**Background**

Builders of small robot arms need a very thin strain wave reducer that goes straight into a joint and carries the next arm section on its own output bearing. Our shop makes gears and bearings. Its round grinders take only full circles, and it can neither turn nor grind a groove into an end face.

**Goals**

- Ratio 80:1 in class; the controller accepts 80 or 81.
- Output torque of 67 N m rated, 157 N m at each start and stop, and 284 N m for a moment, in either direction.
- Input at 2,000 rpm rated and 5,600 rpm at most.
- Backlash under 20 arcseconds.
- Output bearing: 28.9 kN static across the axis, plus thrust and tilting from either side.
- At most 45 mm long over everything that stands proud, and at most 1.4 kg.

**Constraints**

- Volume is 3,000 a year, at a middle price.
- Housing side: 110 h7 outside, held by twelve M4 bolts on a 102 mm circle. The host's 88 mm spigot enters 1.5 mm. Its face may have pockets 4 mm deep between the bolts.
- Output side: 85 h6 pilot and sixteen M4 bolts on a 77 mm circle. The driven part can be relieved inside 68 mm.
- Input: a 14 mm motor shaft with a 5 mm key to DIN 6885. The motor's bearings locate the shaft and take up to 300 N of thrust.
- It runs greased, indoors and dry, at 0 to 40 °C. The host's covers close both ends.

The designer's answer:

**What the joint asks**

The motor sees little of the load. At 81:1 and an assumed efficiency of 0.7, rated output needs 67 / 81 / 0.7 = 1.2 N m at the input, and the peak needs 5.0 N m. At 2,000 rpm the output turns at 24.7 rpm and gives 173 W. About 75 W is lost as heat, which leaves through the two bolted faces.

The hard demands are thinness and backlash. On a gear of 64 mm, 20 arcseconds is about 0.003 mm at the teeth. That decides the type of gear. A flat strain wave gear with two toothed rings is shorter, but its torque passes through two meshes, and each could have only half of that 0.003 mm. I want one mesh, so the flexible gear's other end must be fixed solidly.

That gear can be a cup, bolted through its bottom, or a hat, with its flange turned outward. At 284 N m a bolt circle of 44 mm inside a cup carries 12.9 kN of tangential force. The host's 102 mm circle carries 5.6 kN, so I take the hat. Each of the twelve M4 bolts then holds 464 N by friction. At a coefficient of 0.15 that needs 3.1 kN of clamp, or about 350 MPa in the thread. The sixteen output bolts need about the same.

**Putting the bearing round the tube**

The flexible gear is 32 mm long and the bearing's inner ring 18.5 mm wide. End to end they make 50.5 mm, which is over the limit before any hub. A housing sleeve over the extra 18.5 mm, 86 inside and 110 outside, would also add 0.54 kg. So the bearing surrounds the tube.

Tilting and thrust from both sides could be taken by two angular rows. A second row of the same rollers adds at least 8.5 mm and brings the unit to 48.5 mm. One row of crossed rollers does both jobs: 36 rollers, 6 x 5.8 mm, on an 85 mm circle, each at right angles to the last. The flanks touch each roller over 4.53 mm, between the relief groove and the gap between the rings. The usual static formula gives 44 x (1 - 4.24 / 85) x 36 x 4.53 x 4.24 = 28.9 kN. There is nothing to spare.

A split ring would make loading easy, but would put a joint across the raceway. I keep both rings whole and feed the rollers through an 8.2 mm radial hole in the inner ring. A roller tilted to its working 45 degrees measures 7.9 mm across its corners, so it passes. A plug then carries the raceway across the hole, and a 3 mm pin holds it. Ground apart from the ring, the plug would need flanks 0.02 mm under the ring's, so that no roller strikes an edge. The roller there could then stand idle, and its share of 28.9 x 5 / 36 = 4.0 kN would be lost. So each plug is pinned into its own ring, and raceway and rim are ground across both. The plug reaches the rim and touches its roller over the same 4.53 mm as the ring. The price is that plugs and rings have to be kept in pairs, so both carry one number.

That roller pushes the plug inward with up to 4.0 kN, and the pin has to hold it. It is sheared at two sections, with about half the load on each. The M2 draw thread hollows the one toward the flange, which sees 2,000 / (7.07 - 3.14) = 509 MPa; a hardened pin bears that. There the pin also sits in only 1 mm of the ring: 2,000 / (3 x 1) = 670 MPa. Soft 100Cr6 would give way. At 32 HRC it yields at about 800 MPa, so the rings are tempered to that before they are turned.

Both rings are 100Cr6, forged, quenched and tempered to 32 to 36 HRC, turned, drilled, induction hardened at the raceway and ground. The plug is hardened right through. The case must be 1.9 mm deep. The output threads' holes end 2.25 mm from the raceway, so they stay outside it.

**Two teeth of difference**

The flexible gear has 160 teeth and the rigid one 162, at module 0.4. With the flexible gear held, that gives 162 / 2 = 81:1. The cam raises the flexible gear by 0.4 mm on its long axis and lowers it as much on the short one. The teeth mesh 0.65 mm deep at two opposite places and clear each other by 0.15 mm between them.

The tube cones as it bends, so the wave is lower at the teeth's inner end. The tips are lowered there by 0.25 mm, and the flanks fall back by 0.25 degrees from the balls to the mouth. The rigid gear's gaps follow the path that the moving tooth sweeps.

The tube is 0.25 mm thick. At the peak its shear is 284,000 / (2π x 30.8² x 0.25) = 191 MPa. The diaphragm is harder to settle. The wave generator pushes on it with about 2 x 284 / 0.064 x 0.07 x tan 20° = 230 N. Bending stress from that thrust goes with 1 / t², so a diaphragm as thin as the tube would see 3.2 times the stress of one of 0.45 mm. A much thicker one resists the wave and moves the bending into the tube's foot. I choose 0.45 mm, and taper the tube down to 0.25 over its first 4 mm.

A diaphragm behind the joint face would lie at the bottom of a groove, which we can't turn or grind; milling does for the shallow O-ring grooves, but not for a 0.45 mm wall. The diaphragm therefore stands ahead of that face, and the step becomes a 90 mm pilot that centres the gear in the outer ring. The inner ring is 0.75 mm away.

The steel is 34CrNiMo6, forged and tempered to 39 to 42 HRC before any cutting, because a finished 0.25 mm wall would move in a quench. Turning, drilling and grinding follow, then the teeth are hobbed, and last their roots are peened with fine shot.

The rigid gear is ductile iron: cast, turned, broached straight through and ground on its pilot and spigot. Gears and cams are measured and matched as sets, since 0.003 mm can't be held by tolerance alone.

**Input side**

The motor's bearings take thrust, so I add none. The C45 cam carries a bought flexible bearing, 45.2 x 61.3 x 9 with 23 balls, on a seat 0.04 mm tight. Our grinders work only round, so the oval is fine milled in the same holding as the bore. No cam with a wave under the full 0.4 mm goes into a set, so the milling aims a little high. At the peak the key presses with 5.0 / 0.007 = 714 N, about 26 MPa on the keyway's side. Four M3 threads take a puller or a clamping washer.

**Bought parts, assembly and service**

Rollers, flexible bearing, lip seal, O-rings, screws and plug pin are bought. At 108,000 a year the roller spacers pay for a mould. No cables, sensors or hoses pass through the unit.

1. Draw the pin and take the plug out of its ring. Nest the rings, feed rollers and spacers in turn, then put the same plug back and pin it.
2. Grease the row and press in the lip seal. The rigid gear is wider than the sealing track, so the seal goes first.
3. Lay in the large O-ring and slide the flexible gear in while it is round: its 64.0 mm tips pass the 64.2 mm bore. Four M3 screws hold it.
4. Press the cam into its bearing and push both in from the hub side.
5. Slide the rigid gear, with its O-ring, over the oval teeth and fit four M3 screws.

The eight M3 screws only keep the unit together; the host's bolts carry the torque. The plug's pin has a draw thread, so the bearing can be opened again.

**Check against the brief**

- Ratio: met, 81:1, which the controller accepts.
- Length: met, 39.95 mm over hub and screw heads against 45 mm.
- Mass: met, about 1.2 kg of the 1.4 kg allowed.
- Interfaces: met, with pilots, bore, keyway and bolt circles drawn to the brief's sizes. The host's 1.5 mm spigot enters a recess 2.8 mm deep. The four flange screw heads stand 3 mm proud and need the host's pockets, which may be 4 mm deep. The cam's flange, 52.5 mm across, and its hub need the 68 mm relief in the driven part.
- Motor thrust: met, about 230 N against 300 N.
- Torque: to be tested. Gears of this size and ratio are usually sold for 63, 137 and 255 N m, so the brief asks a little more. The roots of the flexible gear's teeth are the weakest place. For plain roots I estimate a fatigue factor of 1.26 at 157 N m, and only 1.08 when the torque reverses. That is too little where a broken root lets an arm fall in spite of the motor's brake, so the roots are peened with fine shot after hobbing. Tests must show the strength gained and whether the thin gear stays true.
- Input speeds: to be tested.
- Backlash: missed as yet. It depends on matching, and the cam has only a lower limit. A cam whose wave is 0.01 mm low would also bring the reversing factor of plain roots at 157 N m down to about 0.91, and the tooth roots would then crack in time. That is why no cam under the full 0.4 mm goes into a set. How far above it the wave may go before the matched teeth bind has to be worked out, and the backlash then tested.
- Bearing load: to be tested, with nothing to spare. The roller at the plug bears on 4.53 mm like the other 35, so the full row's 28.9 kN holds as long as the plug stays in place. If the plug gives way in the middle of the loaded zone, up to 4.0 kN is lost and about 25 kN is left, 14% too little. A load test must show that, after it has been out for loading, it still carries its roller and no edge stands proud. Thrust and tilting are to be tested.
- Dry indoor running at 0 to 40 °C: to be tested. Both ends of the gear space are open until the host's covers are on.
- Price and volume: not costed. What pairing the plugs, matching the sets and peening take at 3,000 a year has to be worked out.

The flexible bearing limits life. I estimate 8,900 hours at 67 N m and 2,000 rpm. The gear can also be driven backward, so a joint under gravity needs a brake on the motor.

The model that follows has no upper limit for the cam yet. That holds up its release, and so do two tests: that of the peened roots, because an arm could fall, and that of the plug, because the bearing could fall short of its load.

design.py (build123d, millimetres) builds the pieces and their assembly, and ends with product, the parts list, where each made piece names the folder of its shop programs. Its other words: bodies: what moves as one, the first standing still; joins: how the copies of a body hold; joints: a tree, each at 0 in the pose drawn; flexible: thin and springy; couples: gears, screws, belts and cables; followers: pushed along until they touch; order: each copy with the way it comes from, and how far; show: about six seconds of the product at work; stands: false if it is held, hung or bolted down; mounted: what a wall, door or bench holds; hosted: borne by the machine named in part_of; bends: pressed aside as the other moves; part_of: the larger machine; yearly: how many are made in a year; spec: the ratings, loads, sizes and flows of such a product; aside: pushed off its place meanwhile.

FILE: design.py
"""Hat-type strain wave reducer with its own crossed roller bearing, size 25, 80:1.

The flexspline is screwed to the bearing's outer ring, the circular spline to its inner ring. An oval cam in a
flexible ball bearing bends the flexspline into mesh at two opposite zones; each turn of the cam moves the
circular spline on by two teeth. Motor, covers and input bearings belong to the machine that it goes into.
"""

import math

from build123d import *


# Each ring has its axis on z and, unless it says otherwise, its back, the face toward the flange, on z = 0. A name
# in _Z is a place in the unit, measured from the flange's outer face.

# Housing side: 110 h7, recess 88 H7, twelve M4 clearance holes
BODY_D = 110
RECESS_D = 88
RECESS_DEPTH = 2.8
FLANGE_T = 2.4
FLANGE_PCD = 102
FLANGE_HOLES = 12
BOLT_HOLE_D = 4.5
EDGE = 0.5  # chamfer on rims and lead-ins
BREAK = 0.3  # chamfer on small edges
SINK = 0.2  # chamfer at the mouth of a hole
FIT_PLAY = 0.01  # on the diameter of a ground locating fit
PILOT_D = 90  # the step from rim to diaphragm centres the flexspline in the outer ring
PILOT_SEAT = 1.5  # depth of the bore that takes it

# Retaining screws, ISO 4762 M3, four on each side, tightened to 2 N m on thread locker. The user's bolts carry the torque.
SCREWS = 4
SCREW_D = 3
SCREW_PITCH = 0.5
SCREW_HOLE_D = 3.4
SCREW_HEAD_D = 5.5
SCREW_HEAD_H = 3
SCREW_THREAD = 6.5  # depth of thread
FLANGE_SCREW_L = 8
SPLINE_SCREW_L = 10
COUNTERBORE_D = 6
COUNTERBORE_DEPTH = 3.2
TAP_RUN_OUT = 1.1  # drilled depth under a blind thread, for a bottoming tap
DRILL_POINT = 140

# Gear
FLEX_TEETH = 160
SPLINE_TEETH = FLEX_TEETH + 2
RATIO = SPLINE_TEETH / (SPLINE_TEETH - FLEX_TEETH)  # 81 with the flexspline held; 80 with the circular spline held
MODULE = 0.4
FLANK_ANGLE = 14.5  # pressure angles
TIP_ANGLE = 25
SHIFT = -0.75
TOOTH_THINNING = 0.1  # widens the gaps, in which the rim bends
CROWN_ANGLE = 0.25  # the tube cones, so each flank, straight up to the plane of the balls, falls back toward the mouth
WAVE = MODULE  # the oval stands so far out on its long axis, and so far in on its short one
TIP_CLEARANCE = 0.15
SPLINE_EASE = (0.08, 0.4)  # the circular spline's flanks fall back so far over this height, for entering teeth under load
SPLINE_ROOM = 0.01  # on each side of its gaps, for the teeth's inner ends, which the lower wave there carries on a wider path
# Both gears and the cam are measured, sorted into classes and matched as a set, for a backlash under 20 arcseconds.
FLANK_PLAY = 0.0015

# The input is rated at 2000 rpm and may reach 5600. At rated load 75 W of heat leave through the two bolted faces.
RATED_TORQUE = 67
PEAK_TORQUE = 284  # for a moment; 157 at each start and stop
BEARING_LOAD = 28900  # N, static, across the output bearing
EFFICIENCY = 0.7

# Flexspline
FLEX_L = 32
FLEX_BORE = 61.3
FLEX_WALL = 0.25  # of the tube
DIAPHRAGM_T = 0.45  # thick enough for the wave generator's thrust, and thin enough to bend with the wave
FLEX_FOOT = 4  # length over which the tube's wall tapers from the diaphragm's thickness to its own
FLEX_BEND_R = 1.75  # inner radius of the bend from tube to diaphragm
FLEX_THROAT_R = 2  # its outer radius, from the recess into the bore
FLEX_CORNER_R = 0.6  # between diaphragm and rim
DIAPHRAGM_Z = RECESS_DEPTH + DIAPHRAGM_T  # its front face
FLEX_LEAD = 0.15  # at the mouth, inside and on the teeth, and on the pilot
FLEX_TIP_D = 64
FLEX_ROOT_D = MODULE * (FLEX_TEETH - 2.5 + 2 * SHIFT)
FLEX_TEETH_W = 11.5
FLEX_RAMP = 2  # over which the teeth run out into the tube
FLEX_TIP_RELIEF = 0.25  # at the teeth's inner end, where the wave is too low to lift full tips past each other

# Crossed roller bearing
ROLLER_D = 6
ROLLER_L = 5.8
ROLLERS = 36
ROLLER_PCD = 85
ROLLER_Z = 9.3  # leaves 2.25 of steel between the raceway and the output threads' holes
RACE_PLAY = 0.02  # across a roller; in fact graded rollers take it up and preload the bearing
RACE_HALF = (ROLLER_D + RACE_PLAY) / math.sqrt(2)  # half the diagonal of the square between the raceways
RACE_CASE = 1.9  # hardened depth that the static rating needs over a soft core
RELIEF_W = 1.1  # groove at the root of each raceway, as deep as its apex
OUTER_W = 18.1
OUTER_BORE = 86
INNER_Z = 4
INNER_W = 18.5
INNER_D = 84
INNER_BORE = 64.2
SEAT_DEPTH = 3.5  # for the circular spline's spigot
PLUG_D = 8.2
PLUG_L = 10.4  # before its end is ground flush with the ring's rim
PLUG_SLOT = (1, 0.7)  # width and depth, for the blade that holds and clocks the plug
PLUG_SLOT_Z = -1  # off centre, so that the pin's lead-in lies toward the flange
PIN_D = 3  # holes ground to H6, for a hardened pull dowel
PIN_L = 12
PIN_THREAD = (2, 4)  # M2 and its depth, to draw the pin
PIN_R = 35.5  # from the axis
PIN_PRESS = 0.012  # the pin is bought oversize, since nothing else keeps it off the diaphragm
PIN_LEAD = 0.5  # 15 degrees
PIN_HOLE_DEPTH = PIN_L + 0.6
SPACER_D = 5.6
SPACER_T = 2.4
SPACER_WAIST = 1.15  # each lot is gauged to 0.02 either way; leaves the row play for the last roller and for damp
SPACER_SEAT = (0.26, 3)  # a spacer seats so far inside the pitch circle, and leans by this angle
ROW_OPENING = 1.85  # what the last roller needs of that play, to pass the rims of two spacers
SPACER_CUP_R = 3.05
SPACER_HOLE_D = 1.5  # holds grease

# Seals
SEAL_D = 94
SEAL_W = 4.5
SEAL_RELIEF_D = 92  # room behind the seal's lip
SEAL_RELIEF = 0.5
SEAL_LEAD = 1  # length of the lead-ins that the seal passes
SEAL_SLOPE = math.tan(math.radians(25))
FLANGE_O_RING = (92, 1)  # bore and cord
SPLINE_O_RING = (68, 1)
GROOVE = (1.5, 0.8)  # width and depth

# Circular spline, the output side: pilot 85 h6, sixteen M4 bolts
SPLINE_Z = INNER_Z + INNER_W
SPLINE_D = 85
SPLINE_W = 9.5
SPLINE_TIP_D = FLEX_ROOT_D + 2 * (WAVE + TIP_CLEARANCE)
SPLINE_ROOT_D = FLEX_TIP_D + 2 * WAVE + TIP_CLEARANCE
SPIGOT_D = 67
SPIGOT_L = 3
OUTPUT_PCD = 77
OUTPUT_HOLES = 16
BOLT_D = 4
BOLT_PITCH = 0.7
BOLT_THREAD = 7

# Flexible ball bearing, with its diameters as sold, round
BALL_Z = 27.2
BALL_D = 5.556
BALLS = 23
BALL_PCD = 53.25
BALL_GROOVE_R = 2.95
BALL_PLAY = 0.01  # between a ball and each groove; in fact the cam's press fit takes it up
WAVE_BORE = 45.2
WAVE_INNER_D = 48.3
WAVE_INNER_W = 6.5
WAVE_OUTER_BORE = 58.1
WAVE_OUTER_W = 9
# The wave grows along the tube, from nothing at the diaphragm; beyond the balls the tips are lowered by as much.
CONE = WAVE / (BALL_Z - DIAPHRAGM_Z)

# The bearing's cage: its back lies toward the hub, and its fingers snap over the balls.
CAGE_D = 56.6
CAGE_BORE = 50.2
CAGE_BACK = 5  # from the balls' centres
CAGE_FINGER = 1.9  # past the balls' centres
CAGE_POCKET_D = 6.1  # on the oval each ball rises and falls by the wave, and leads and lags by half of it

# Cam, the input: bore 14 H7 with a keyway to DIN 6885
CAM_Z = BALL_Z - WAVE_INNER_W / 2
CAM_L = 13
CAM_PRESS = 0.04  # on the diameter; holds 860 N against the wave generator's thrust of 230 N
CAM_SHOULDER_D = 48
CAM_SHOULDER_L = 2
CAM_FLANGE_D = 52.5  # keeps the cage in
CAM_FLANGE_T = 1.1
CAM_FACE = WAVE_INNER_W + CAM_SHOULDER_L + CAM_FLANGE_T
HUB_D = 23
HUB_ROOT_R = 0.5
SHAFT_D = 14
KEY_W = 5
KEY_TOP = 16.3 - SHAFT_D / 2
CAM_HOLES = 4
CAM_PCD = 27.5
CAM_HOLE_ANGLE = -8  # from the keyway

HOUSING_ANGLE = 50
INPUT_ANGLE = 123
TEETH_PASSED = 16
OUTPUT_ANGLE = INPUT_ANGLE - (FLEX_TEETH * (INPUT_ANGLE - HOUSING_ANGLE) - 360 * TEETH_PASSED) / SPLINE_TEETH
CAGE_ANGLE = 4  # from the long axis to the first ball
PLUG_ANGLE = 45  # in the inner ring, between two bolts and two screws


def polar(r, angle):
    return r * math.cos(math.radians(angle)), r * math.sin(math.radians(angle))


def on_circle(d, count, start=0):
    return [polar(d / 2, start + 360 * k / count) for k in range(count)]


# The screws lie on x and y, each midway between two bolts.
FLANGE_BOLTS = on_circle(FLANGE_PCD, FLANGE_HOLES, 180 / FLANGE_HOLES)
FLANGE_SCREWS = on_circle(FLANGE_PCD, SCREWS)
OUTPUT_BOLTS = on_circle(OUTPUT_PCD, OUTPUT_HOLES, 180 / OUTPUT_HOLES)
OUTPUT_SCREWS = on_circle(OUTPUT_PCD, SCREWS)
CAM_THREADS = on_circle(CAM_PCD, CAM_HOLES, CAM_HOLE_ANGLE)
FLIP = Rot(180, 0, 0)  # for what enters from the back


def corners(sketch, *points):
    """The vertices of a half section that lie at the given (radius, z)."""
    return [v for v in sketch.vertices() if any(math.dist((v.X, v.Y), p) < 1e-6 for p in points)]


def raceway(z, side):
    """Section of a 90 degree raceway with its relief groove, centred at z; side 1 in the outer ring, -1 in the inner."""
    r, half = ROLLER_PCD / 2, RELIEF_W / 2
    flank, floor = r + side * (RACE_HALF - half), r + side * RACE_HALF
    return [(r, z - RACE_HALF), (flank, z - half), (floor, z - half), (floor, z + half), (flank, z + half), (r, z + RACE_HALF)]


def groove_middle(o_ring):
    """Radius of the middle of a face groove whose inner wall holds the O-ring."""
    return o_ring[0] / 2 + GROOVE[0] / 2


def hobbed(r, pressure_angle):
    """Half the thickness at radius r of the tooth that one hob leaves."""
    involute = lambda a: math.tan(a) - a
    alpha = math.radians(pressure_angle)
    local = math.acos(MODULE * FLEX_TEETH / 2 * math.cos(alpha) / r)
    return r * ((math.pi / 2 + 2 * SHIFT * math.tan(alpha) - TOOTH_THINNING / MODULE) / FLEX_TEETH + involute(alpha) - involute(local))


def tooth_half_width(r):
    """Half the thickness of a flexspline tooth at radius r, in the plane of the balls."""
    return min(hobbed(r, FLANK_ANGLE), hobbed(r, TIP_ANGLE))


def spline_half_gap(radius):
    """Half the circular spline's gap at a radius: the room that a flexspline tooth sweeps as the wave carries it in."""
    neutral = (FLEX_BORE + FLEX_ROOT_D) / 4
    room = [hobbed(radius - WAVE, FLANK_ANGLE)]
    for normal in (math.radians(k / 10) for k in range(900)):  # the tooth's direction, from the long axis
        lift, slide = WAVE * math.cos(2 * normal), 2 * WAVE * math.sin(2 * normal)
        if radius - lift <= FLEX_TIP_D / 2:
            place = normal - 0.75 * slide / neutral  # of that tooth on the round flexspline
            room.append(tooth_half_width(radius - lift) - slide + radius * (normal - place * FLEX_TEETH / SPLINE_TEETH))
    eased = max(0, 1 - (radius - SPLINE_TIP_D / 2) / SPLINE_EASE[1])
    return max(room) + SPLINE_ROOM + FLANK_PLAY + SPLINE_EASE[0] * eased ** 5


def flank(sizes, side, angle=0):
    """Points of one side of a gap that is turned from +x by an angle; sizes are (radius, half width)."""
    return [polar(r, angle + side * math.degrees(w / r)) for r, w in sizes]


def gap(sizes, angle=0):
    return flank(sizes, -1, angle) + flank(sizes, 1, angle)[::-1]


FLEX_BLANK_D = MODULE * (FLEX_TEETH + 2 + 2 * SHIFT)  # as turned; the tips are ground down before hobbing
FLEX_KNEE_R = next(r for r in (FLEX_ROOT_D / 2 + k / 1000 for k in range(1000)) if hobbed(r, TIP_ANGLE) < hobbed(r, FLANK_ANGLE))
# Each involute is drawn as its chord, and the roots without the radius of the hob's tip
FLEX_KNOTS = [FLEX_ROOT_D / 2, FLEX_KNEE_R, FLEX_BLANK_D / 2]
FLEX_GAP = gap([(r, math.pi * r / FLEX_TEETH - tooth_half_width(r)) for r in FLEX_KNOTS])
FLEX_CROWN_GAP = gap([(r, math.pi * r / FLEX_TEETH - hobbed(r, FLANK_ANGLE)) for r in FLEX_KNOTS])  # only the steep flank is crowned
# The tips as (radius, z), from their inner end to the mouth: they are highest over the balls.
FLEX_TIPS = [(FLEX_TIP_D / 2 - FLEX_TIP_RELIEF, FLEX_L - FLEX_TEETH_W), (FLEX_TIP_D / 2, BALL_Z), (FLEX_TIP_D / 2 - CONE * (FLEX_L - BALL_Z), FLEX_L)]
# The circular spline's flank: two arcs, from its tip to where the flexspline's knee stands on the long axis, then a line to the root
SPLINE_KNOTS = [SPLINE_TIP_D / 2, SPLINE_TIP_D / 2 + SPLINE_EASE[1] / 2, FLEX_KNEE_R + WAVE]
SPLINE_ARCS = [[(r, spline_half_gap(r)) for r in (low, (low + high) / 2, high)] for low, high in zip(SPLINE_KNOTS, SPLINE_KNOTS[1:])]
SPLINE_ROOT = [SPLINE_ARCS[-1][-1], (SPLINE_ROOT_D / 2, spline_half_gap(SPLINE_ROOT_D / 2))]


def blind_thread(d, pitch, depth):
    """A blind tapped hole from z = 0 down: the thread, the drilled run-out and the drill's point."""
    core, drilled = (d - pitch) / 2, depth + TAP_RUN_OUT
    point = core / math.tan(math.radians(DRILL_POINT / 2))
    with BuildPart() as hole:
        with BuildSketch(Plane.XZ):
            Polygon((0, 0), (0, -drilled - point), (core, -drilled), (core, -depth), (d / 2, -depth), (d / 2, -SINK), (d / 2 + SINK, 0), align=None)
        revolve(axis=Axis.Z)
    return hole.part


def make_flexspline():
    """Rim, diaphragm, tube and teeth in one piece. It is drawn round, as made: the wave generator bends it oval. The tooth roots are peened after hobbing."""
    bore, rim, recess, pilot = FLEX_BORE / 2, BODY_D / 2, RECESS_D / 2, (PILOT_D - FIT_PLAY) / 2
    tube, foot, ramp = bore + FLEX_WALL, bore + DIAPHRAGM_T, FLEX_L - FLEX_TEETH_W - FLEX_RAMP
    with BuildPart() as tooth_gap:
        with BuildSketch(Plane.XY.offset(ramp)):
            Polygon(*FLEX_GAP, align=None)
        extrude(amount=FLEX_L - ramp + EDGE, dir=(0, 0, 1))
        with BuildSketch(Plane.XY.offset(BALL_Z)) as flanks:
            Polygon(*FLEX_CROWN_GAP, align=None)
        for hand in (1, -1):
            lean = hand * math.tan(math.radians(CROWN_ANGLE))
            extrude(flanks.sketch, amount=FLEX_L - BALL_Z + EDGE, dir=(0, lean, 1))
    with BuildPart() as flexspline:
        with BuildSketch(Plane.XZ) as section:
            Polygon((recess, 0), (rim, 0), (rim, FLANGE_T), (pilot, FLANGE_T), (pilot, DIAPHRAGM_Z),
                    (foot, DIAPHRAGM_Z), (tube, DIAPHRAGM_Z + FLEX_FOOT), (tube, ramp),
                    *FLEX_TIPS, (bore, FLEX_L), (bore, RECESS_DEPTH), (recess, RECESS_DEPTH), align=None)
            chamfer(corners(section, (rim, 0), (rim, FLANGE_T), (recess, 0)), BREAK)
            chamfer(corners(section, (bore, FLEX_L), FLEX_TIPS[-1], (pilot, DIAPHRAGM_Z)), FLEX_LEAD)
            fillet(corners(section, (foot, DIAPHRAGM_Z)), FLEX_BEND_R)
            fillet(corners(section, (bore, RECESS_DEPTH)), FLEX_THROAT_R)
            fillet(corners(section, (recess, RECESS_DEPTH)), FLEX_CORNER_R)
        revolve(axis=Axis.Z)
        with PolarLocations(0, FLEX_TEETH, 180 / FLEX_TEETH):
            add(tooth_gap.part, mode=Mode.SUBTRACT)
        with Locations(*FLANGE_BOLTS), Locations(FLIP):
            CounterSinkHole(BOLT_HOLE_D / 2, BOLT_HOLE_D / 2 + SINK, counter_sink_angle=90)
        with Locations(*FLANGE_SCREWS):
            Hole(SCREW_HOLE_D / 2)
    return flexspline.part


def make_outer_ring():
    """Outer ring of the crossed roller bearing, which is also the housing."""
    bore, rim, seal, relief = OUTER_BORE / 2, BODY_D / 2, SEAL_D / 2, SEAL_RELIEF_D / 2
    seat, pilot = OUTER_W - SEAL_W, PILOT_D / 2
    with BuildPart() as ring:
        with BuildSketch(Plane.XZ) as section:
            Polygon((bore, PILOT_SEAT), (pilot, PILOT_SEAT), (pilot, 0), (rim, 0), (rim, OUTER_W), (seal + SEAL_LEAD * SEAL_SLOPE, OUTER_W),
                    (seal, OUTER_W - SEAL_LEAD), (seal, seat), (relief, seat), (relief, seat - SEAL_RELIEF), (bore, seat - SEAL_RELIEF), align=None)
            chamfer(corners(section, (rim, 0), (rim, OUTER_W), (bore, PILOT_SEAT)), EDGE)
            chamfer(corners(section, (pilot, 0)), SINK)
            Polygon(*raceway(ROLLER_Z - FLANGE_T, 1), align=None, mode=Mode.SUBTRACT)
            with Locations((groove_middle(FLANGE_O_RING), GROOVE[1] / 2)):
                Rectangle(*GROOVE, mode=Mode.SUBTRACT)
        revolve(axis=Axis.Z)
        with Locations(*FLANGE_BOLTS), Locations(FLIP):
            CounterSinkHole(BOLT_HOLE_D / 2, BOLT_HOLE_D / 2 + SINK, counter_sink_angle=90)
        with Locations(*FLANGE_BOLTS), Locations((0, 0, OUTER_W)):
            CounterSinkHole(BOLT_HOLE_D / 2, BOLT_HOLE_D / 2 + SINK, counter_sink_angle=90)
        with Locations(*FLANGE_SCREWS), Locations(FLIP):
            add(blind_thread(SCREW_D, SCREW_PITCH, SCREW_THREAD), mode=Mode.SUBTRACT)
    return ring.part


def make_inner_ring():
    """Inner ring of the crossed roller bearing, with the hole through which the rollers are fed."""
    bore, rim, seat, race = INNER_BORE / 2, INNER_D / 2, SPIGOT_D / 2, ROLLER_Z - INNER_Z
    with BuildPart() as ring:
        with BuildSketch(Plane.XZ) as section:
            Polygon((bore, 0), (rim, 0), (rim, INNER_W - SEAL_LEAD), (rim - SEAL_LEAD * SEAL_SLOPE, INNER_W), (seat, INNER_W),
                    (seat, INNER_W - SEAT_DEPTH), (bore, INNER_W - SEAT_DEPTH), align=None)
            chamfer(corners(section, (rim, 0), (bore, 0), (bore, INNER_W - SEAT_DEPTH)), EDGE)
            chamfer(corners(section, (seat, INNER_W)), BREAK)
            Polygon(*raceway(race, -1)[::-1], align=None, mode=Mode.SUBTRACT)
        revolve(axis=Axis.Z)
        with Locations(Plane.XY.offset(INNER_W)):
            with Locations(*OUTPUT_BOLTS):
                add(blind_thread(BOLT_D, BOLT_PITCH, BOLT_THREAD), mode=Mode.SUBTRACT)
            with Locations(*OUTPUT_SCREWS):
                add(blind_thread(SCREW_D, SCREW_PITCH, SCREW_THREAD), mode=Mode.SUBTRACT)
        with BuildSketch(Plane((0, 0, race), x_dir=(*polar(1, PLUG_ANGLE), 0))):
            hole, lead = PLUG_D / 2, bore + SINK
            Polygon((lead - 1, 0), (rim + 1, 0), (rim + 1, hole), (lead, hole), (lead - 1, hole + 1), align=None)
        revolve(axis=Axis((0, 0, race), (*polar(1, PLUG_ANGLE), 0)), mode=Mode.SUBTRACT)
        with Locations(polar(PIN_R, PLUG_ANGLE)), Locations(FLIP):
            CounterSinkHole(PIN_D / 2, PIN_D / 2 + SINK, PIN_HOLE_DEPTH, counter_sink_angle=90)
    return ring.part


# The plug is pinned into its own ring, and raceway and rim are ground across both. The two stay a pair
def make_loading_plug():
    """Shuts the loading hole and carries the raceway across it. It lies along x, its back on x = 0."""
    with BuildPart() as plug:
        with BuildSketch(Plane.YZ):
            Circle((PLUG_D - FIT_PLAY) / 2)
        extrude(amount=PLUG_L)
        chamfer(plug.edges().filter_by(GeomType.CIRCLE), BREAK)
        with BuildSketch(Plane.XZ):
            with Locations((-INNER_BORE / 2, 0)):
                Polygon(*raceway(0, -1)[::-1], align=None)
            with Locations(((INNER_D - INNER_BORE) / 2, 0)):
                Rectangle(2 * EDGE, 2 * PLUG_D, align=(Align.MIN, Align.CENTER))
        revolve(axis=Axis((-INNER_BORE / 2, 0, 0), (0, 0, 1)), mode=Mode.SUBTRACT)
        with Locations((PIN_R - INNER_BORE / 2, 0, -PLUG_D / 2)), Locations(FLIP):
            CounterSinkHole(PIN_D / 2, PIN_D / 2 + EDGE, counter_sink_angle=90)
        with Locations((0, 0, PLUG_SLOT_Z)):
            Box(2 * PLUG_SLOT[1], PLUG_D, PLUG_SLOT[0], mode=Mode.SUBTRACT)
    return plug.part


def make_circular_spline():
    """The rigid gear, with inner teeth. Its joint face is z = 0, and the spigot lies below it."""
    bore, rim, spigot = SPLINE_TIP_D / 2, SPLINE_D / 2, (SPIGOT_D - FIT_PLAY) / 2
    with BuildLine() as tooth:
        for side in (-1, 1):
            for arc in SPLINE_ARCS:
                ThreePointArc(*flank(arc, side))
        Polyline(*gap(SPLINE_ROOT))
        Line(flank(SPLINE_ARCS[0], 1)[0], flank(SPLINE_ARCS[0], -1, 360 / SPLINE_TEETH)[0])
    with BuildPart() as spline:
        with BuildSketch(Plane.XZ) as section:
            Polygon((bore, -SPIGOT_L), (spigot, -SPIGOT_L), (spigot, 0), (rim, 0), (rim, SPLINE_W), (bore, SPLINE_W), align=None)
            chamfer(corners(section, (rim, 0), (rim, SPLINE_W), (bore, SPLINE_W), (bore, -SPIGOT_L)), EDGE)
            chamfer(corners(section, (spigot, -SPIGOT_L)), BREAK)
            with Locations((groove_middle(SPLINE_O_RING), GROOVE[1] / 2)):
                Rectangle(*GROOVE, mode=Mode.SUBTRACT)
        revolve(axis=Axis.Z)
        with Locations(Plane.XY.offset(SPLINE_W)):
            with Locations(*OUTPUT_BOLTS):
                CounterSinkHole(BOLT_HOLE_D / 2, BOLT_HOLE_D / 2 + SINK, counter_sink_angle=90)
            with Locations(*OUTPUT_SCREWS):
                CounterBoreHole(SCREW_HOLE_D / 2, COUNTERBORE_D / 2, COUNTERBORE_DEPTH)
                CounterSinkHole(COUNTERBORE_D / 2, COUNTERBORE_D / 2 + SINK, COUNTERBORE_DEPTH, counter_sink_angle=90)
        with BuildSketch(Plane.XY.offset(-SPIGOT_L - EDGE)):
            add(Face(Wire([edge.rotate(Axis.Z, 360 * k / SPLINE_TEETH) for k in range(SPLINE_TEETH) for edge in tooth.edges()])))
        extrude(amount=SPIGOT_L + SPLINE_W + 2 * EDGE, dir=(0, 0, 1), mode=Mode.SUBTRACT)
    return spline.part


def oval(d):
    """Half axes of a circle of diameter d that the cam has bent; the long one lies on x."""
    return d / 2 + WAVE, d / 2 - WAVE


# Oval and bore are finished in one holding. The oval is fine milled, since the shop grinds only round.
# WAVE is its lower limit: a cam under it would overload the flexspline's tooth roots
def make_cam():
    """Oval seat, shoulder, cage flange and hub. The keyway lies on the oval's long axis."""
    bore, shoulder, flange, hub = SHAFT_D / 2, CAM_SHOULDER_D / 2, CAM_FLANGE_D / 2, HUB_D / 2
    under = CAM_FACE - CAM_FLANGE_T
    with BuildPart() as cam:
        with BuildSketch():
            Ellipse(*oval(WAVE_BORE + CAM_PRESS))
        extrude(amount=WAVE_INNER_W)
        chamfer(cam.edges().sort_by(Axis.Z)[0], BREAK)
        with BuildSketch(Plane.XZ) as section:
            Polygon((0, WAVE_INNER_W), (shoulder, WAVE_INNER_W), (shoulder, under), (flange, under), (flange, CAM_FACE),
                    (hub, CAM_FACE), (hub, CAM_L), (0, CAM_L), align=None)
            chamfer(corners(section, (flange, CAM_FACE), (hub, CAM_L)), BREAK)
            fillet(corners(section, (hub, CAM_FACE)), HUB_ROOT_R)
        revolve(axis=Axis.Z)
        Hole(bore)
        chamfer(cam.edges().filter_by(GeomType.CIRCLE).filter_by(lambda e: abs(e.radius - bore) < 1e-6), EDGE)
        with BuildSketch():
            Rectangle(KEY_TOP, KEY_W, align=(Align.MIN, Align.CENTER))
        extrude(amount=CAM_L, mode=Mode.SUBTRACT)
        with Locations(*CAM_THREADS), Locations(FLIP):
            CounterSinkHole(SCREW_D / 2, SCREW_D / 2 + BREAK, counter_sink_angle=90)
    return cam.part


def make_spacer():
    """Lies between two crossed rollers: a hollow along x on top, and one along y below."""
    reach = SPACER_WAIST / 2 + SPACER_CUP_R
    with BuildPart() as spacer:
        Cylinder(SPACER_D / 2, SPACER_T)
        with Locations(Location((0, 0, reach), (0, 90, 0)), Location((0, 0, -reach), (90, 0, 0))):
            Cylinder(SPACER_CUP_R, 2 * SPACER_D, mode=Mode.SUBTRACT)
        Hole(SPACER_HOLE_D / 2)
    return spacer.part


# Bought parts


def wave_ring(d, bore, width):
    """A ring of the flexible bearing as it sits on the cam; z = 0 is the plane of the balls."""
    side = 1 if d > BALL_PCD else -1
    with BuildPart() as ring:
        with BuildLine() as track:
            EllipticalCenterArc((0, 0), *oval(BALL_PCD), start_angle=0, arc_size=360)
        with BuildSketch(Plane.XZ) as section:
            with Locations(((d + bore) / 4 + WAVE, 0)):
                Rectangle((d - bore) / 2, width)
            chamfer(section.vertices(), BREAK)
            with Locations((BALL_PCD / 2 + WAVE + side * (BALL_D / 2 + BALL_PLAY - BALL_GROOVE_R), 0)):
                Circle(BALL_GROOVE_R, mode=Mode.SUBTRACT)
        sweep(path=track.line, is_frenet=True)
    return ring.part


def make_wave_inner_ring():
    return wave_ring(WAVE_INNER_D, WAVE_BORE, WAVE_INNER_W)


def make_wave_outer_ring():
    return wave_ring(FLEX_BORE, WAVE_OUTER_BORE, WAVE_OUTER_W)


def make_cage():
    """Crown cage of the flexible bearing; z = 0 is the plane of the balls."""
    with BuildPart() as cage:
        with BuildSketch(Plane.XY.offset(-CAGE_FINGER)):
            Circle(CAGE_D / 2)
            Circle(CAGE_BORE / 2, mode=Mode.SUBTRACT)
        extrude(amount=CAGE_FINGER + CAGE_BACK)
        with PolarLocations(BALL_PCD / 2, BALLS):
            Sphere(CAGE_POCKET_D / 2, rotation=(0, 90, 0), mode=Mode.SUBTRACT)
    return cage.part


def make_ball():
    with BuildPart() as ball:
        Sphere(BALL_D / 2, rotation=(0, 0, 180))
    return ball.part


def make_roller():
    with BuildPart() as roller:
        Cylinder(ROLLER_D / 2, ROLLER_L)
        chamfer(roller.edges().filter_by(GeomType.CIRCLE), BREAK)
    return roller.part


def make_lip_seal():
    """Rubber-covered case, open toward the rollers at z = 0, with a sealing lip and a dust lip as they sit on the ring."""
    case = [(4.7, 0), (5, 0.4), (5, 4.2), (4.7, 4.5), (2.4, 4.5), (2.1, 3.9), (1.5, 3.9)]  # (from the ring's face, z)
    lips = [(1.2, 4.5), (0, 4.5), (0, 4.2), (0.7, 3), (0, 1.1), (0.6, 0.4), (1.5, 0.4), (1.7, 3), (3.9, 3.3), (4, 0)]
    with BuildPart() as seal:
        with BuildSketch(Plane.XZ):
            Polygon(*[(INNER_D / 2 + r, z) for r, z in case + lips], align=None)
        revolve(axis=Axis.Z)
    return seal.part


def make_o_ring(bore, cord):
    with BuildPart() as ring:
        Torus((bore + cord) / 2, cord / 2)
    return ring.part


def make_screw(length):
    with BuildPart() as screw:
        Cylinder(SCREW_HEAD_D / 2, SCREW_HEAD_H, align=(Align.CENTER, Align.CENTER, Align.MIN))
        Cylinder(SCREW_D / 2, length, align=(Align.CENTER, Align.CENTER, Align.MAX))
        rims = screw.edges().filter_by(GeomType.CIRCLE).sort_by(Axis.Z)
        chamfer([rims[0], rims[-1]], BREAK)
        with BuildSketch(Plane.XY.offset(SCREW_HEAD_H)):
            RegularPolygon(2.5 / 2, 6, major_radius=False)  # for a 2.5 mm key
        extrude(amount=-1.65, mode=Mode.SUBTRACT)
    return screw.part


def make_plug_pin():
    with BuildPart() as pin:
        Cylinder((PIN_D + PIN_PRESS) / 2, PIN_L, align=(Align.CENTER, Align.CENTER, Align.MIN))
        chamfer(pin.edges().sort_by(Axis.Z)[-1], PIN_LEAD * math.tan(math.radians(15)), PIN_LEAD, reference=pin.faces().sort_by(Axis.Z)[-1])
        fillet(pin.edges().sort_by(Axis.Z)[0], 0.08 * PIN_D)
        Hole(PIN_THREAD[0] / 2, PIN_THREAD[1])
    return pin.part


def ball_radius(angle):
    """How far from the axis the oval holds a ball, at an angle from its long axis."""
    (x, y), (long, short) = polar(1, angle), oval(BALL_PCD)
    return 1 / math.hypot(x / long, y / short)


CENTRE = [0, 0, BODY_D / 2]
FRONT, BACK = [0, -1, 0], [0, 1, 0]  # toward the hub, toward the flange
UNIT = Location(CENTRE, (90, 0, 0))
HOUSING, OUTPUT, INPUT = (UNIT * Rot(0, 0, angle) for angle in (HOUSING_ANGLE, OUTPUT_ANGLE, INPUT_ANGLE))
LOADING = OUTPUT * Rot(0, 0, PLUG_ANGLE)
ROLLER_STEP = 360 / ROLLERS
# The last roller that is fed stays in front of the plug.
ROLLER_ANGLES = [ROLLER_STEP * (ROLLERS - 1 - k) for k in range(ROLLERS)]
SPACER_ANGLES = [angle + ROLLER_STEP / 2 for angle in ROLLER_ANGLES]
IN_RACE = Pos(ROLLER_PCD / 2, 0, ROLLER_Z)
ROLLER_PLACES = [LOADING * Rot(0, 0, angle) * IN_RACE * Rot(0, 45 * (-1) ** k, 0) for k, angle in enumerate(ROLLER_ANGLES)]
SPACER_PLACES = [LOADING * Rot(0, 0, angle) * IN_RACE * Pos(-SPACER_SEAT[0], 0) * Rot(SPACER_SEAT[1] * (-1) ** k, -45 * (-1) ** k, 0) * Rot(90, 0, 0)
                 for k, angle in enumerate(SPACER_ANGLES)]
BALL_ANGLES = [CAGE_ANGLE + 360 * k / BALLS for k in range(BALLS)]
BALL_PLACES = [INPUT * Rot(0, 0, angle) * Pos(ball_radius(angle), 0, BALL_Z) for angle in BALL_ANGLES]


def copies(name, count):
    return [f"{name}-{k + 1}" for k in range(count)]


def in_face(length, angle):
    """A move square to the axis, at an angle from the loading hole."""
    x, z = polar(length, OUTPUT_ANGLE + PLUG_ANGLE + angle)
    return [x, 0, z]


def fed(name, angle):
    """A roller or spacer goes in through the loading hole, from the bore, and is pushed round to its place."""
    step = {"put": [name], "from": in_face(1, 180), "travel": 16}
    return {**step, "turn": {"at": CENTRE, "axis": FRONT, "angle": -angle}} if angle else step


def main_hinge(name, moves, z):
    return {"name": name, "type": "hinge", "on": "housing", "moves": moves, "at": [0, -z, BODY_D / 2], "axis": FRONT}


def rolling(follows, drive, ratio, element, ring):
    return {"follows": follows, "drive": drive, "ratio": ratio, "between": [element, ring], "friction": True, "planet": True}


# Turns of the roller row, and of a roller in the row, for one turn of the output; of the cage for one of the input
ROW_RATIO = (1 - ROLLER_D / math.sqrt(2) / ROLLER_PCD) / 2
ROLLER_RATIO = -ROW_RATIO * (ROLLER_PCD / ROLLER_D + 1 / math.sqrt(2))
CAGE_RATIO = (1 - BALL_D / BALL_PCD) / 2

ROLLER_NAMES, BALL_NAMES = copies("roller", ROLLERS), copies("ball", BALLS)
ROLLER_COPIES, BALL_COPIES = copies("Roller", ROLLERS), copies("Wave bearing ball", BALLS)
BALL_RADII = [ball_radius(angle) for angle in BALL_ANGLES]
WAVE_BEARING = f"flexible ball bearing {WAVE_BORE} x {FLEX_BORE} x {WAVE_OUTER_W} for a strain wave gear, {BALLS} balls in a snap cage"

if __name__ == "__main__":
    roller, spacer, ball = make_roller(), make_spacer(), make_ball()
    flange_screw, spline_screw = make_screw(FLANGE_SCREW_L), make_screw(SPLINE_SCREW_L)
    assembly = Compound(children=[
        HOUSING * Pos(0, 0, FLANGE_T) * make_outer_ring(),  # Outer ring-1
        HOUSING * make_flexspline(),  # Flexspline-1
        HOUSING * Pos(0, 0, FLANGE_T + GROOVE[1] - FLANGE_O_RING[1] / 2) * make_o_ring(*FLANGE_O_RING),  # Flange O-ring-1
        HOUSING * Pos(0, 0, FLANGE_T + OUTER_W - SEAL_W) * make_lip_seal(),  # Lip seal-1
        *[HOUSING * Pos(x, y) * FLIP * flange_screw for x, y in FLANGE_SCREWS],  # Flange screw
        *[place * roller for place in ROLLER_PLACES],  # Roller
        *[place * spacer for place in SPACER_PLACES],  # Spacer
        OUTPUT * Pos(0, 0, INNER_Z) * make_inner_ring(),  # Inner ring-1
        LOADING * Pos(INNER_BORE / 2, 0, ROLLER_Z) * make_loading_plug(),  # Loading plug-1
        LOADING * Pos(PIN_R, 0, INNER_Z) * make_plug_pin(),  # Plug pin-1
        OUTPUT * Pos(0, 0, SPLINE_Z) * make_circular_spline(),  # Circular spline-1
        OUTPUT * Pos(0, 0, SPLINE_Z + GROOVE[1] - SPLINE_O_RING[1] / 2) * make_o_ring(*SPLINE_O_RING),  # Spline O-ring-1
        *[OUTPUT * Pos(x, y, SPLINE_Z + SPLINE_W - COUNTERBORE_DEPTH) * spline_screw for x, y in OUTPUT_SCREWS],  # Spline screw
        INPUT * Pos(0, 0, CAM_Z) * make_cam(),  # Cam-1
        INPUT * Pos(0, 0, BALL_Z) * make_wave_inner_ring(),  # Wave bearing inner ring-1
        INPUT * Pos(0, 0, BALL_Z) * make_wave_outer_ring(),  # Wave bearing outer ring-1
        *[place * ball for place in BALL_PLACES],  # Wave bearing ball
        INPUT * Rot(0, 0, CAGE_ANGLE) * Pos(0, 0, BALL_Z) * make_cage(),  # Cage-1
    ])

product = {
    "name": "Hat-type strain wave reducer with crossed roller bearing, size 25, 80:1",
    "yearly": 3000,
    "part_of": "robot joint",
    "stands": False,
    "mounted": ["Outer ring-1", "Flexspline-1"],
    "pieces": {
        "Outer ring": {"folder": "outer_ring", "material": "bearing steel 100Cr6", "finish": "ground steel"},
        "Inner ring": {"folder": "inner_ring", "material": "bearing steel 100Cr6", "finish": "ground steel"},
        "Loading plug": {"folder": "loading_plug", "material": "bearing steel 100Cr6", "finish": "ground steel"},
        # Drawn round, as made, so it shares room with the oval bearing and the circular spline's teeth
        "Flexspline": {"folder": "flexspline", "material": "alloy steel 34CrNiMo6", "finish": "bright steel", "flexible": True},
        "Circular spline": {"folder": "circular_spline", "material": "ductile iron", "finish": "blackened steel"},
        "Cam": {"folder": "cam", "material": "steel C45", "finish": "bright steel"},
        "Spacer": {"folder": "spacer", "material": "PA6", "finish": "white plastic"},
        "Roller": {"bought": "cylindrical bearing roller 6 x 5.8, graded", "material": "bearing steel", "finish": "ground steel", "grams": 1.3},
        # Bought complete with its cage, and round; drawn oval, as it sits on the cam
        "Wave bearing inner ring": {"bought": WAVE_BEARING, "material": "bearing steel", "finish": "ground steel", "grams": 13.7},
        "Wave bearing outer ring": {"bought": WAVE_BEARING, "material": "bearing steel", "finish": "ground steel", "grams": 20.2},
        "Wave bearing ball": {"bought": WAVE_BEARING, "material": "bearing steel", "finish": "chrome", "grams": 0.7},
        "Cage": {"bought": WAVE_BEARING, "material": "PA6-GF30", "finish": "#b4c4a4 plastic", "grams": 2.4},
        # A seal maker's special size, 0.25 tight outside and 1 at the lip; drawn as it sits, without case and spring
        "Lip seal": {"bought": f"rotary shaft seal {INNER_D} x {SEAL_D} x {SEAL_W} with dust lip, FKM", "material": "rubber FKM", "finish": "#5a3426 rubber", "grams": 10},
        "Flange O-ring": {"bought": "ORING {}x{}".format(*FLANGE_O_RING)},
        "Spline O-ring": {"bought": "ORING {}x{}".format(*SPLINE_O_RING)},
        "Flange screw": {"bought": f"ISO4762 M{SCREW_D}x{FLANGE_SCREW_L}", "finish": "blackened steel"},
        "Spline screw": {"bought": f"ISO4762 M{SCREW_D}x{SPLINE_SCREW_L}", "finish": "blackened steel"},
        "Plug pin": {"bought": f"hardened pull dowel pin {PIN_D} x {PIN_L}, oversize +0.010 to +0.015, with M{PIN_THREAD[0]} draw thread, steel", "material": "hardened steel", "finish": "ground steel", "grams": 0.6},
    },
    "bodies": {
        "housing": ["Outer ring-1", "Flexspline-1", "Flange O-ring-1", "Lip seal-1", *copies("Flange screw", SCREWS)],
        "output": ["Inner ring-1", "Loading plug-1", "Plug pin-1", "Circular spline-1", "Spline O-ring-1", *copies("Spline screw", SCREWS)],
        # The steel of the flexible outer ring stays with the flexspline, and only its oval shape runs round with the cam
        "wave generator": ["Cam-1", "Wave bearing inner ring-1", "Wave bearing outer ring-1"],
        "cage": ["Cage-1"],
        "roller row": copies("Spacer", ROLLERS),
        **{name: [copy] for name, copy in zip(ROLLER_NAMES + BALL_NAMES, ROLLER_COPIES + BALL_COPIES)},
    },
    "joins": [
        ["Lip seal-1", "Outer ring-1", "press"],
        ["Plug pin-1", "Inner ring-1", "press"],
        ["Plug pin-1", "Loading plug-1", "press"],
        ["Wave bearing inner ring-1", "Cam-1", "press"],
    ],
    "joints": [
        {**main_hinge("input", "wave generator", BALL_Z), "hosted": True},  # on the motor's shaft and bearings
        main_hinge("output", "output", ROLLER_Z),
        # Idle motions inside the two bearings: the rollers and balls spin, and the balls rise and fall with the oval.
        main_hinge("roller row", "roller row", ROLLER_Z),
        main_hinge("cage", "cage", BALL_Z),
        *[{"name": name, "type": "hinge", "on": "roller row", "moves": name, "at": list(place.position), "axis": list(place.z_axis.direction)}
          for name, place in zip(ROLLER_NAMES, ROLLER_PLACES)],
        *[{"name": name, "type": "turn-slide", "on": "cage", "moves": name, "at": list(place.position), "axis": list(place.x_axis.direction),
           "about": FRONT, "range": {"slide": [BALL_PCD / 2 - WAVE - r, BALL_PCD / 2 + WAVE - r]}}
          for name, place, r in zip(BALL_NAMES, BALL_PLACES, BALL_RADII)],
    ],
    "couples": [
        # These two never touch: the oval presses the standing flexspline's teeth into the circular spline's
        {"follows": "output", "drive": "input", "ratio": 1 / RATIO, "between": ["Circular spline-1", "Wave bearing outer ring-1"]},
        rolling("roller row", "output", ROW_RATIO, "Roller-1", "Inner ring-1"),
        rolling("cage", "input", CAGE_RATIO, "Wave bearing ball-4", "Wave bearing inner ring-1"),
        *[rolling(name, "output", ROLLER_RATIO, copy, "Outer ring-1") for name, copy in zip(ROLLER_NAMES, ROLLER_COPIES)],
        *[rolling(f"{name}.turn", "input", (CAGE_RATIO - 1) * (2 * r / BALL_D - 1), copy, "Wave bearing inner ring-1")
          for name, copy, r in zip(BALL_NAMES, BALL_COPIES, BALL_RADII)],
    ],
    "followers": [{"joint": f"{name}.slide", "between": [copy, "Wave bearing inner ring-1"], "toward": -1} for name, copy in zip(BALL_NAMES, BALL_COPIES)],
    "bends": [["Flexspline-1", "Wave bearing outer ring-1"]],
    "order": [
        {"put": ["Outer ring-1"]},
        {"put": ["Inner ring-1"], "from": FRONT, "travel": 25},
        *[step for k in range(1, ROLLERS) for step in (fed(f"Roller-{k}", ROLLER_ANGLES[k - 1]), fed(f"Spacer-{k + 1}", SPACER_ANGLES[k]))],
        fed("Spacer-1", -ROLLER_STEP / 2),
        {**fed(f"Roller-{ROLLERS}", 0), "aside": {"Spacer-1": in_face(ROW_OPENING / 2, -90), f"Spacer-{ROLLERS}": in_face(ROW_OPENING / 2, 90)}},
        {"put": ["Loading plug-1"], "from": in_face(1, 180), "travel": 16},
        {"put": ["Plug pin-1"], "from": BACK, "travel": 16},
        {"put": ["Lip seal-1"], "from": FRONT, "travel": 12},
        {"put": ["Flange O-ring-1"], "from": BACK, "travel": 6},
        # The flexspline passes the inner ring only while it is round. Its pilot enters the outer ring.
        {"put": ["Flexspline-1"], "from": BACK, "travel": 36},
        {"put": copies("Flange screw", SCREWS), "from": BACK, "travel": 12},
        {"group": "wave generator", "steps": [
            {"put": ["Wave bearing inner ring-1", "Wave bearing outer ring-1", *BALL_COPIES, "Cage-1"]},
            {"put": ["Cam-1"], "from": FRONT, "travel": 14},
        ]},
        {"put": ["@wave generator"], "from": FRONT, "travel": 16},
        # The circular spline slides on only once the flexspline is oval. Teeth and both bearings are greased
        {"group": "circular spline", "steps": [{"put": ["Circular spline-1"]}, {"put": ["Spline O-ring-1"], "from": BACK, "travel": 8}]},
        {"put": ["@circular spline"], "from": FRONT, "travel": 20},
        {"put": copies("Spline screw", SCREWS), "from": FRONT, "travel": 18},
    ],
    "show": [
        {"move": {"input": 360}, "seconds": 1.5},
        {"move": {"input": 90 * RATIO}, "seconds": 3, "steady": True},
        {"move": {"input": 45 * RATIO}, "seconds": 1.5},
    ],
    "spec": {
        "grams": 1220,
        "size": [BODY_D, SCREW_HEAD_H + CAM_Z + CAM_L, BODY_D],
        "mates": [["Outer ring-1", f"PCD {FLANGE_PCD}"], ["Circular spline-1", f"PCD {OUTPUT_PCD}"]],
        "loads": [{"joint": "output", "newton_metres": PEAK_TORQUE},
                  {"on": "Inner ring-1", "newtons": BEARING_LOAD, "way": [0, 0, -1], "at": [0, -ROLLER_Z, BODY_D / 2]}],
        "work": [{"drive": "input", "by": "motor", "out": "output", "travel": 360 / RATIO, "newtons": 1000 * RATED_TORQUE, "rated": 1000 * RATED_TORQUE / RATIO / EFFICIENCY}],
    },
}
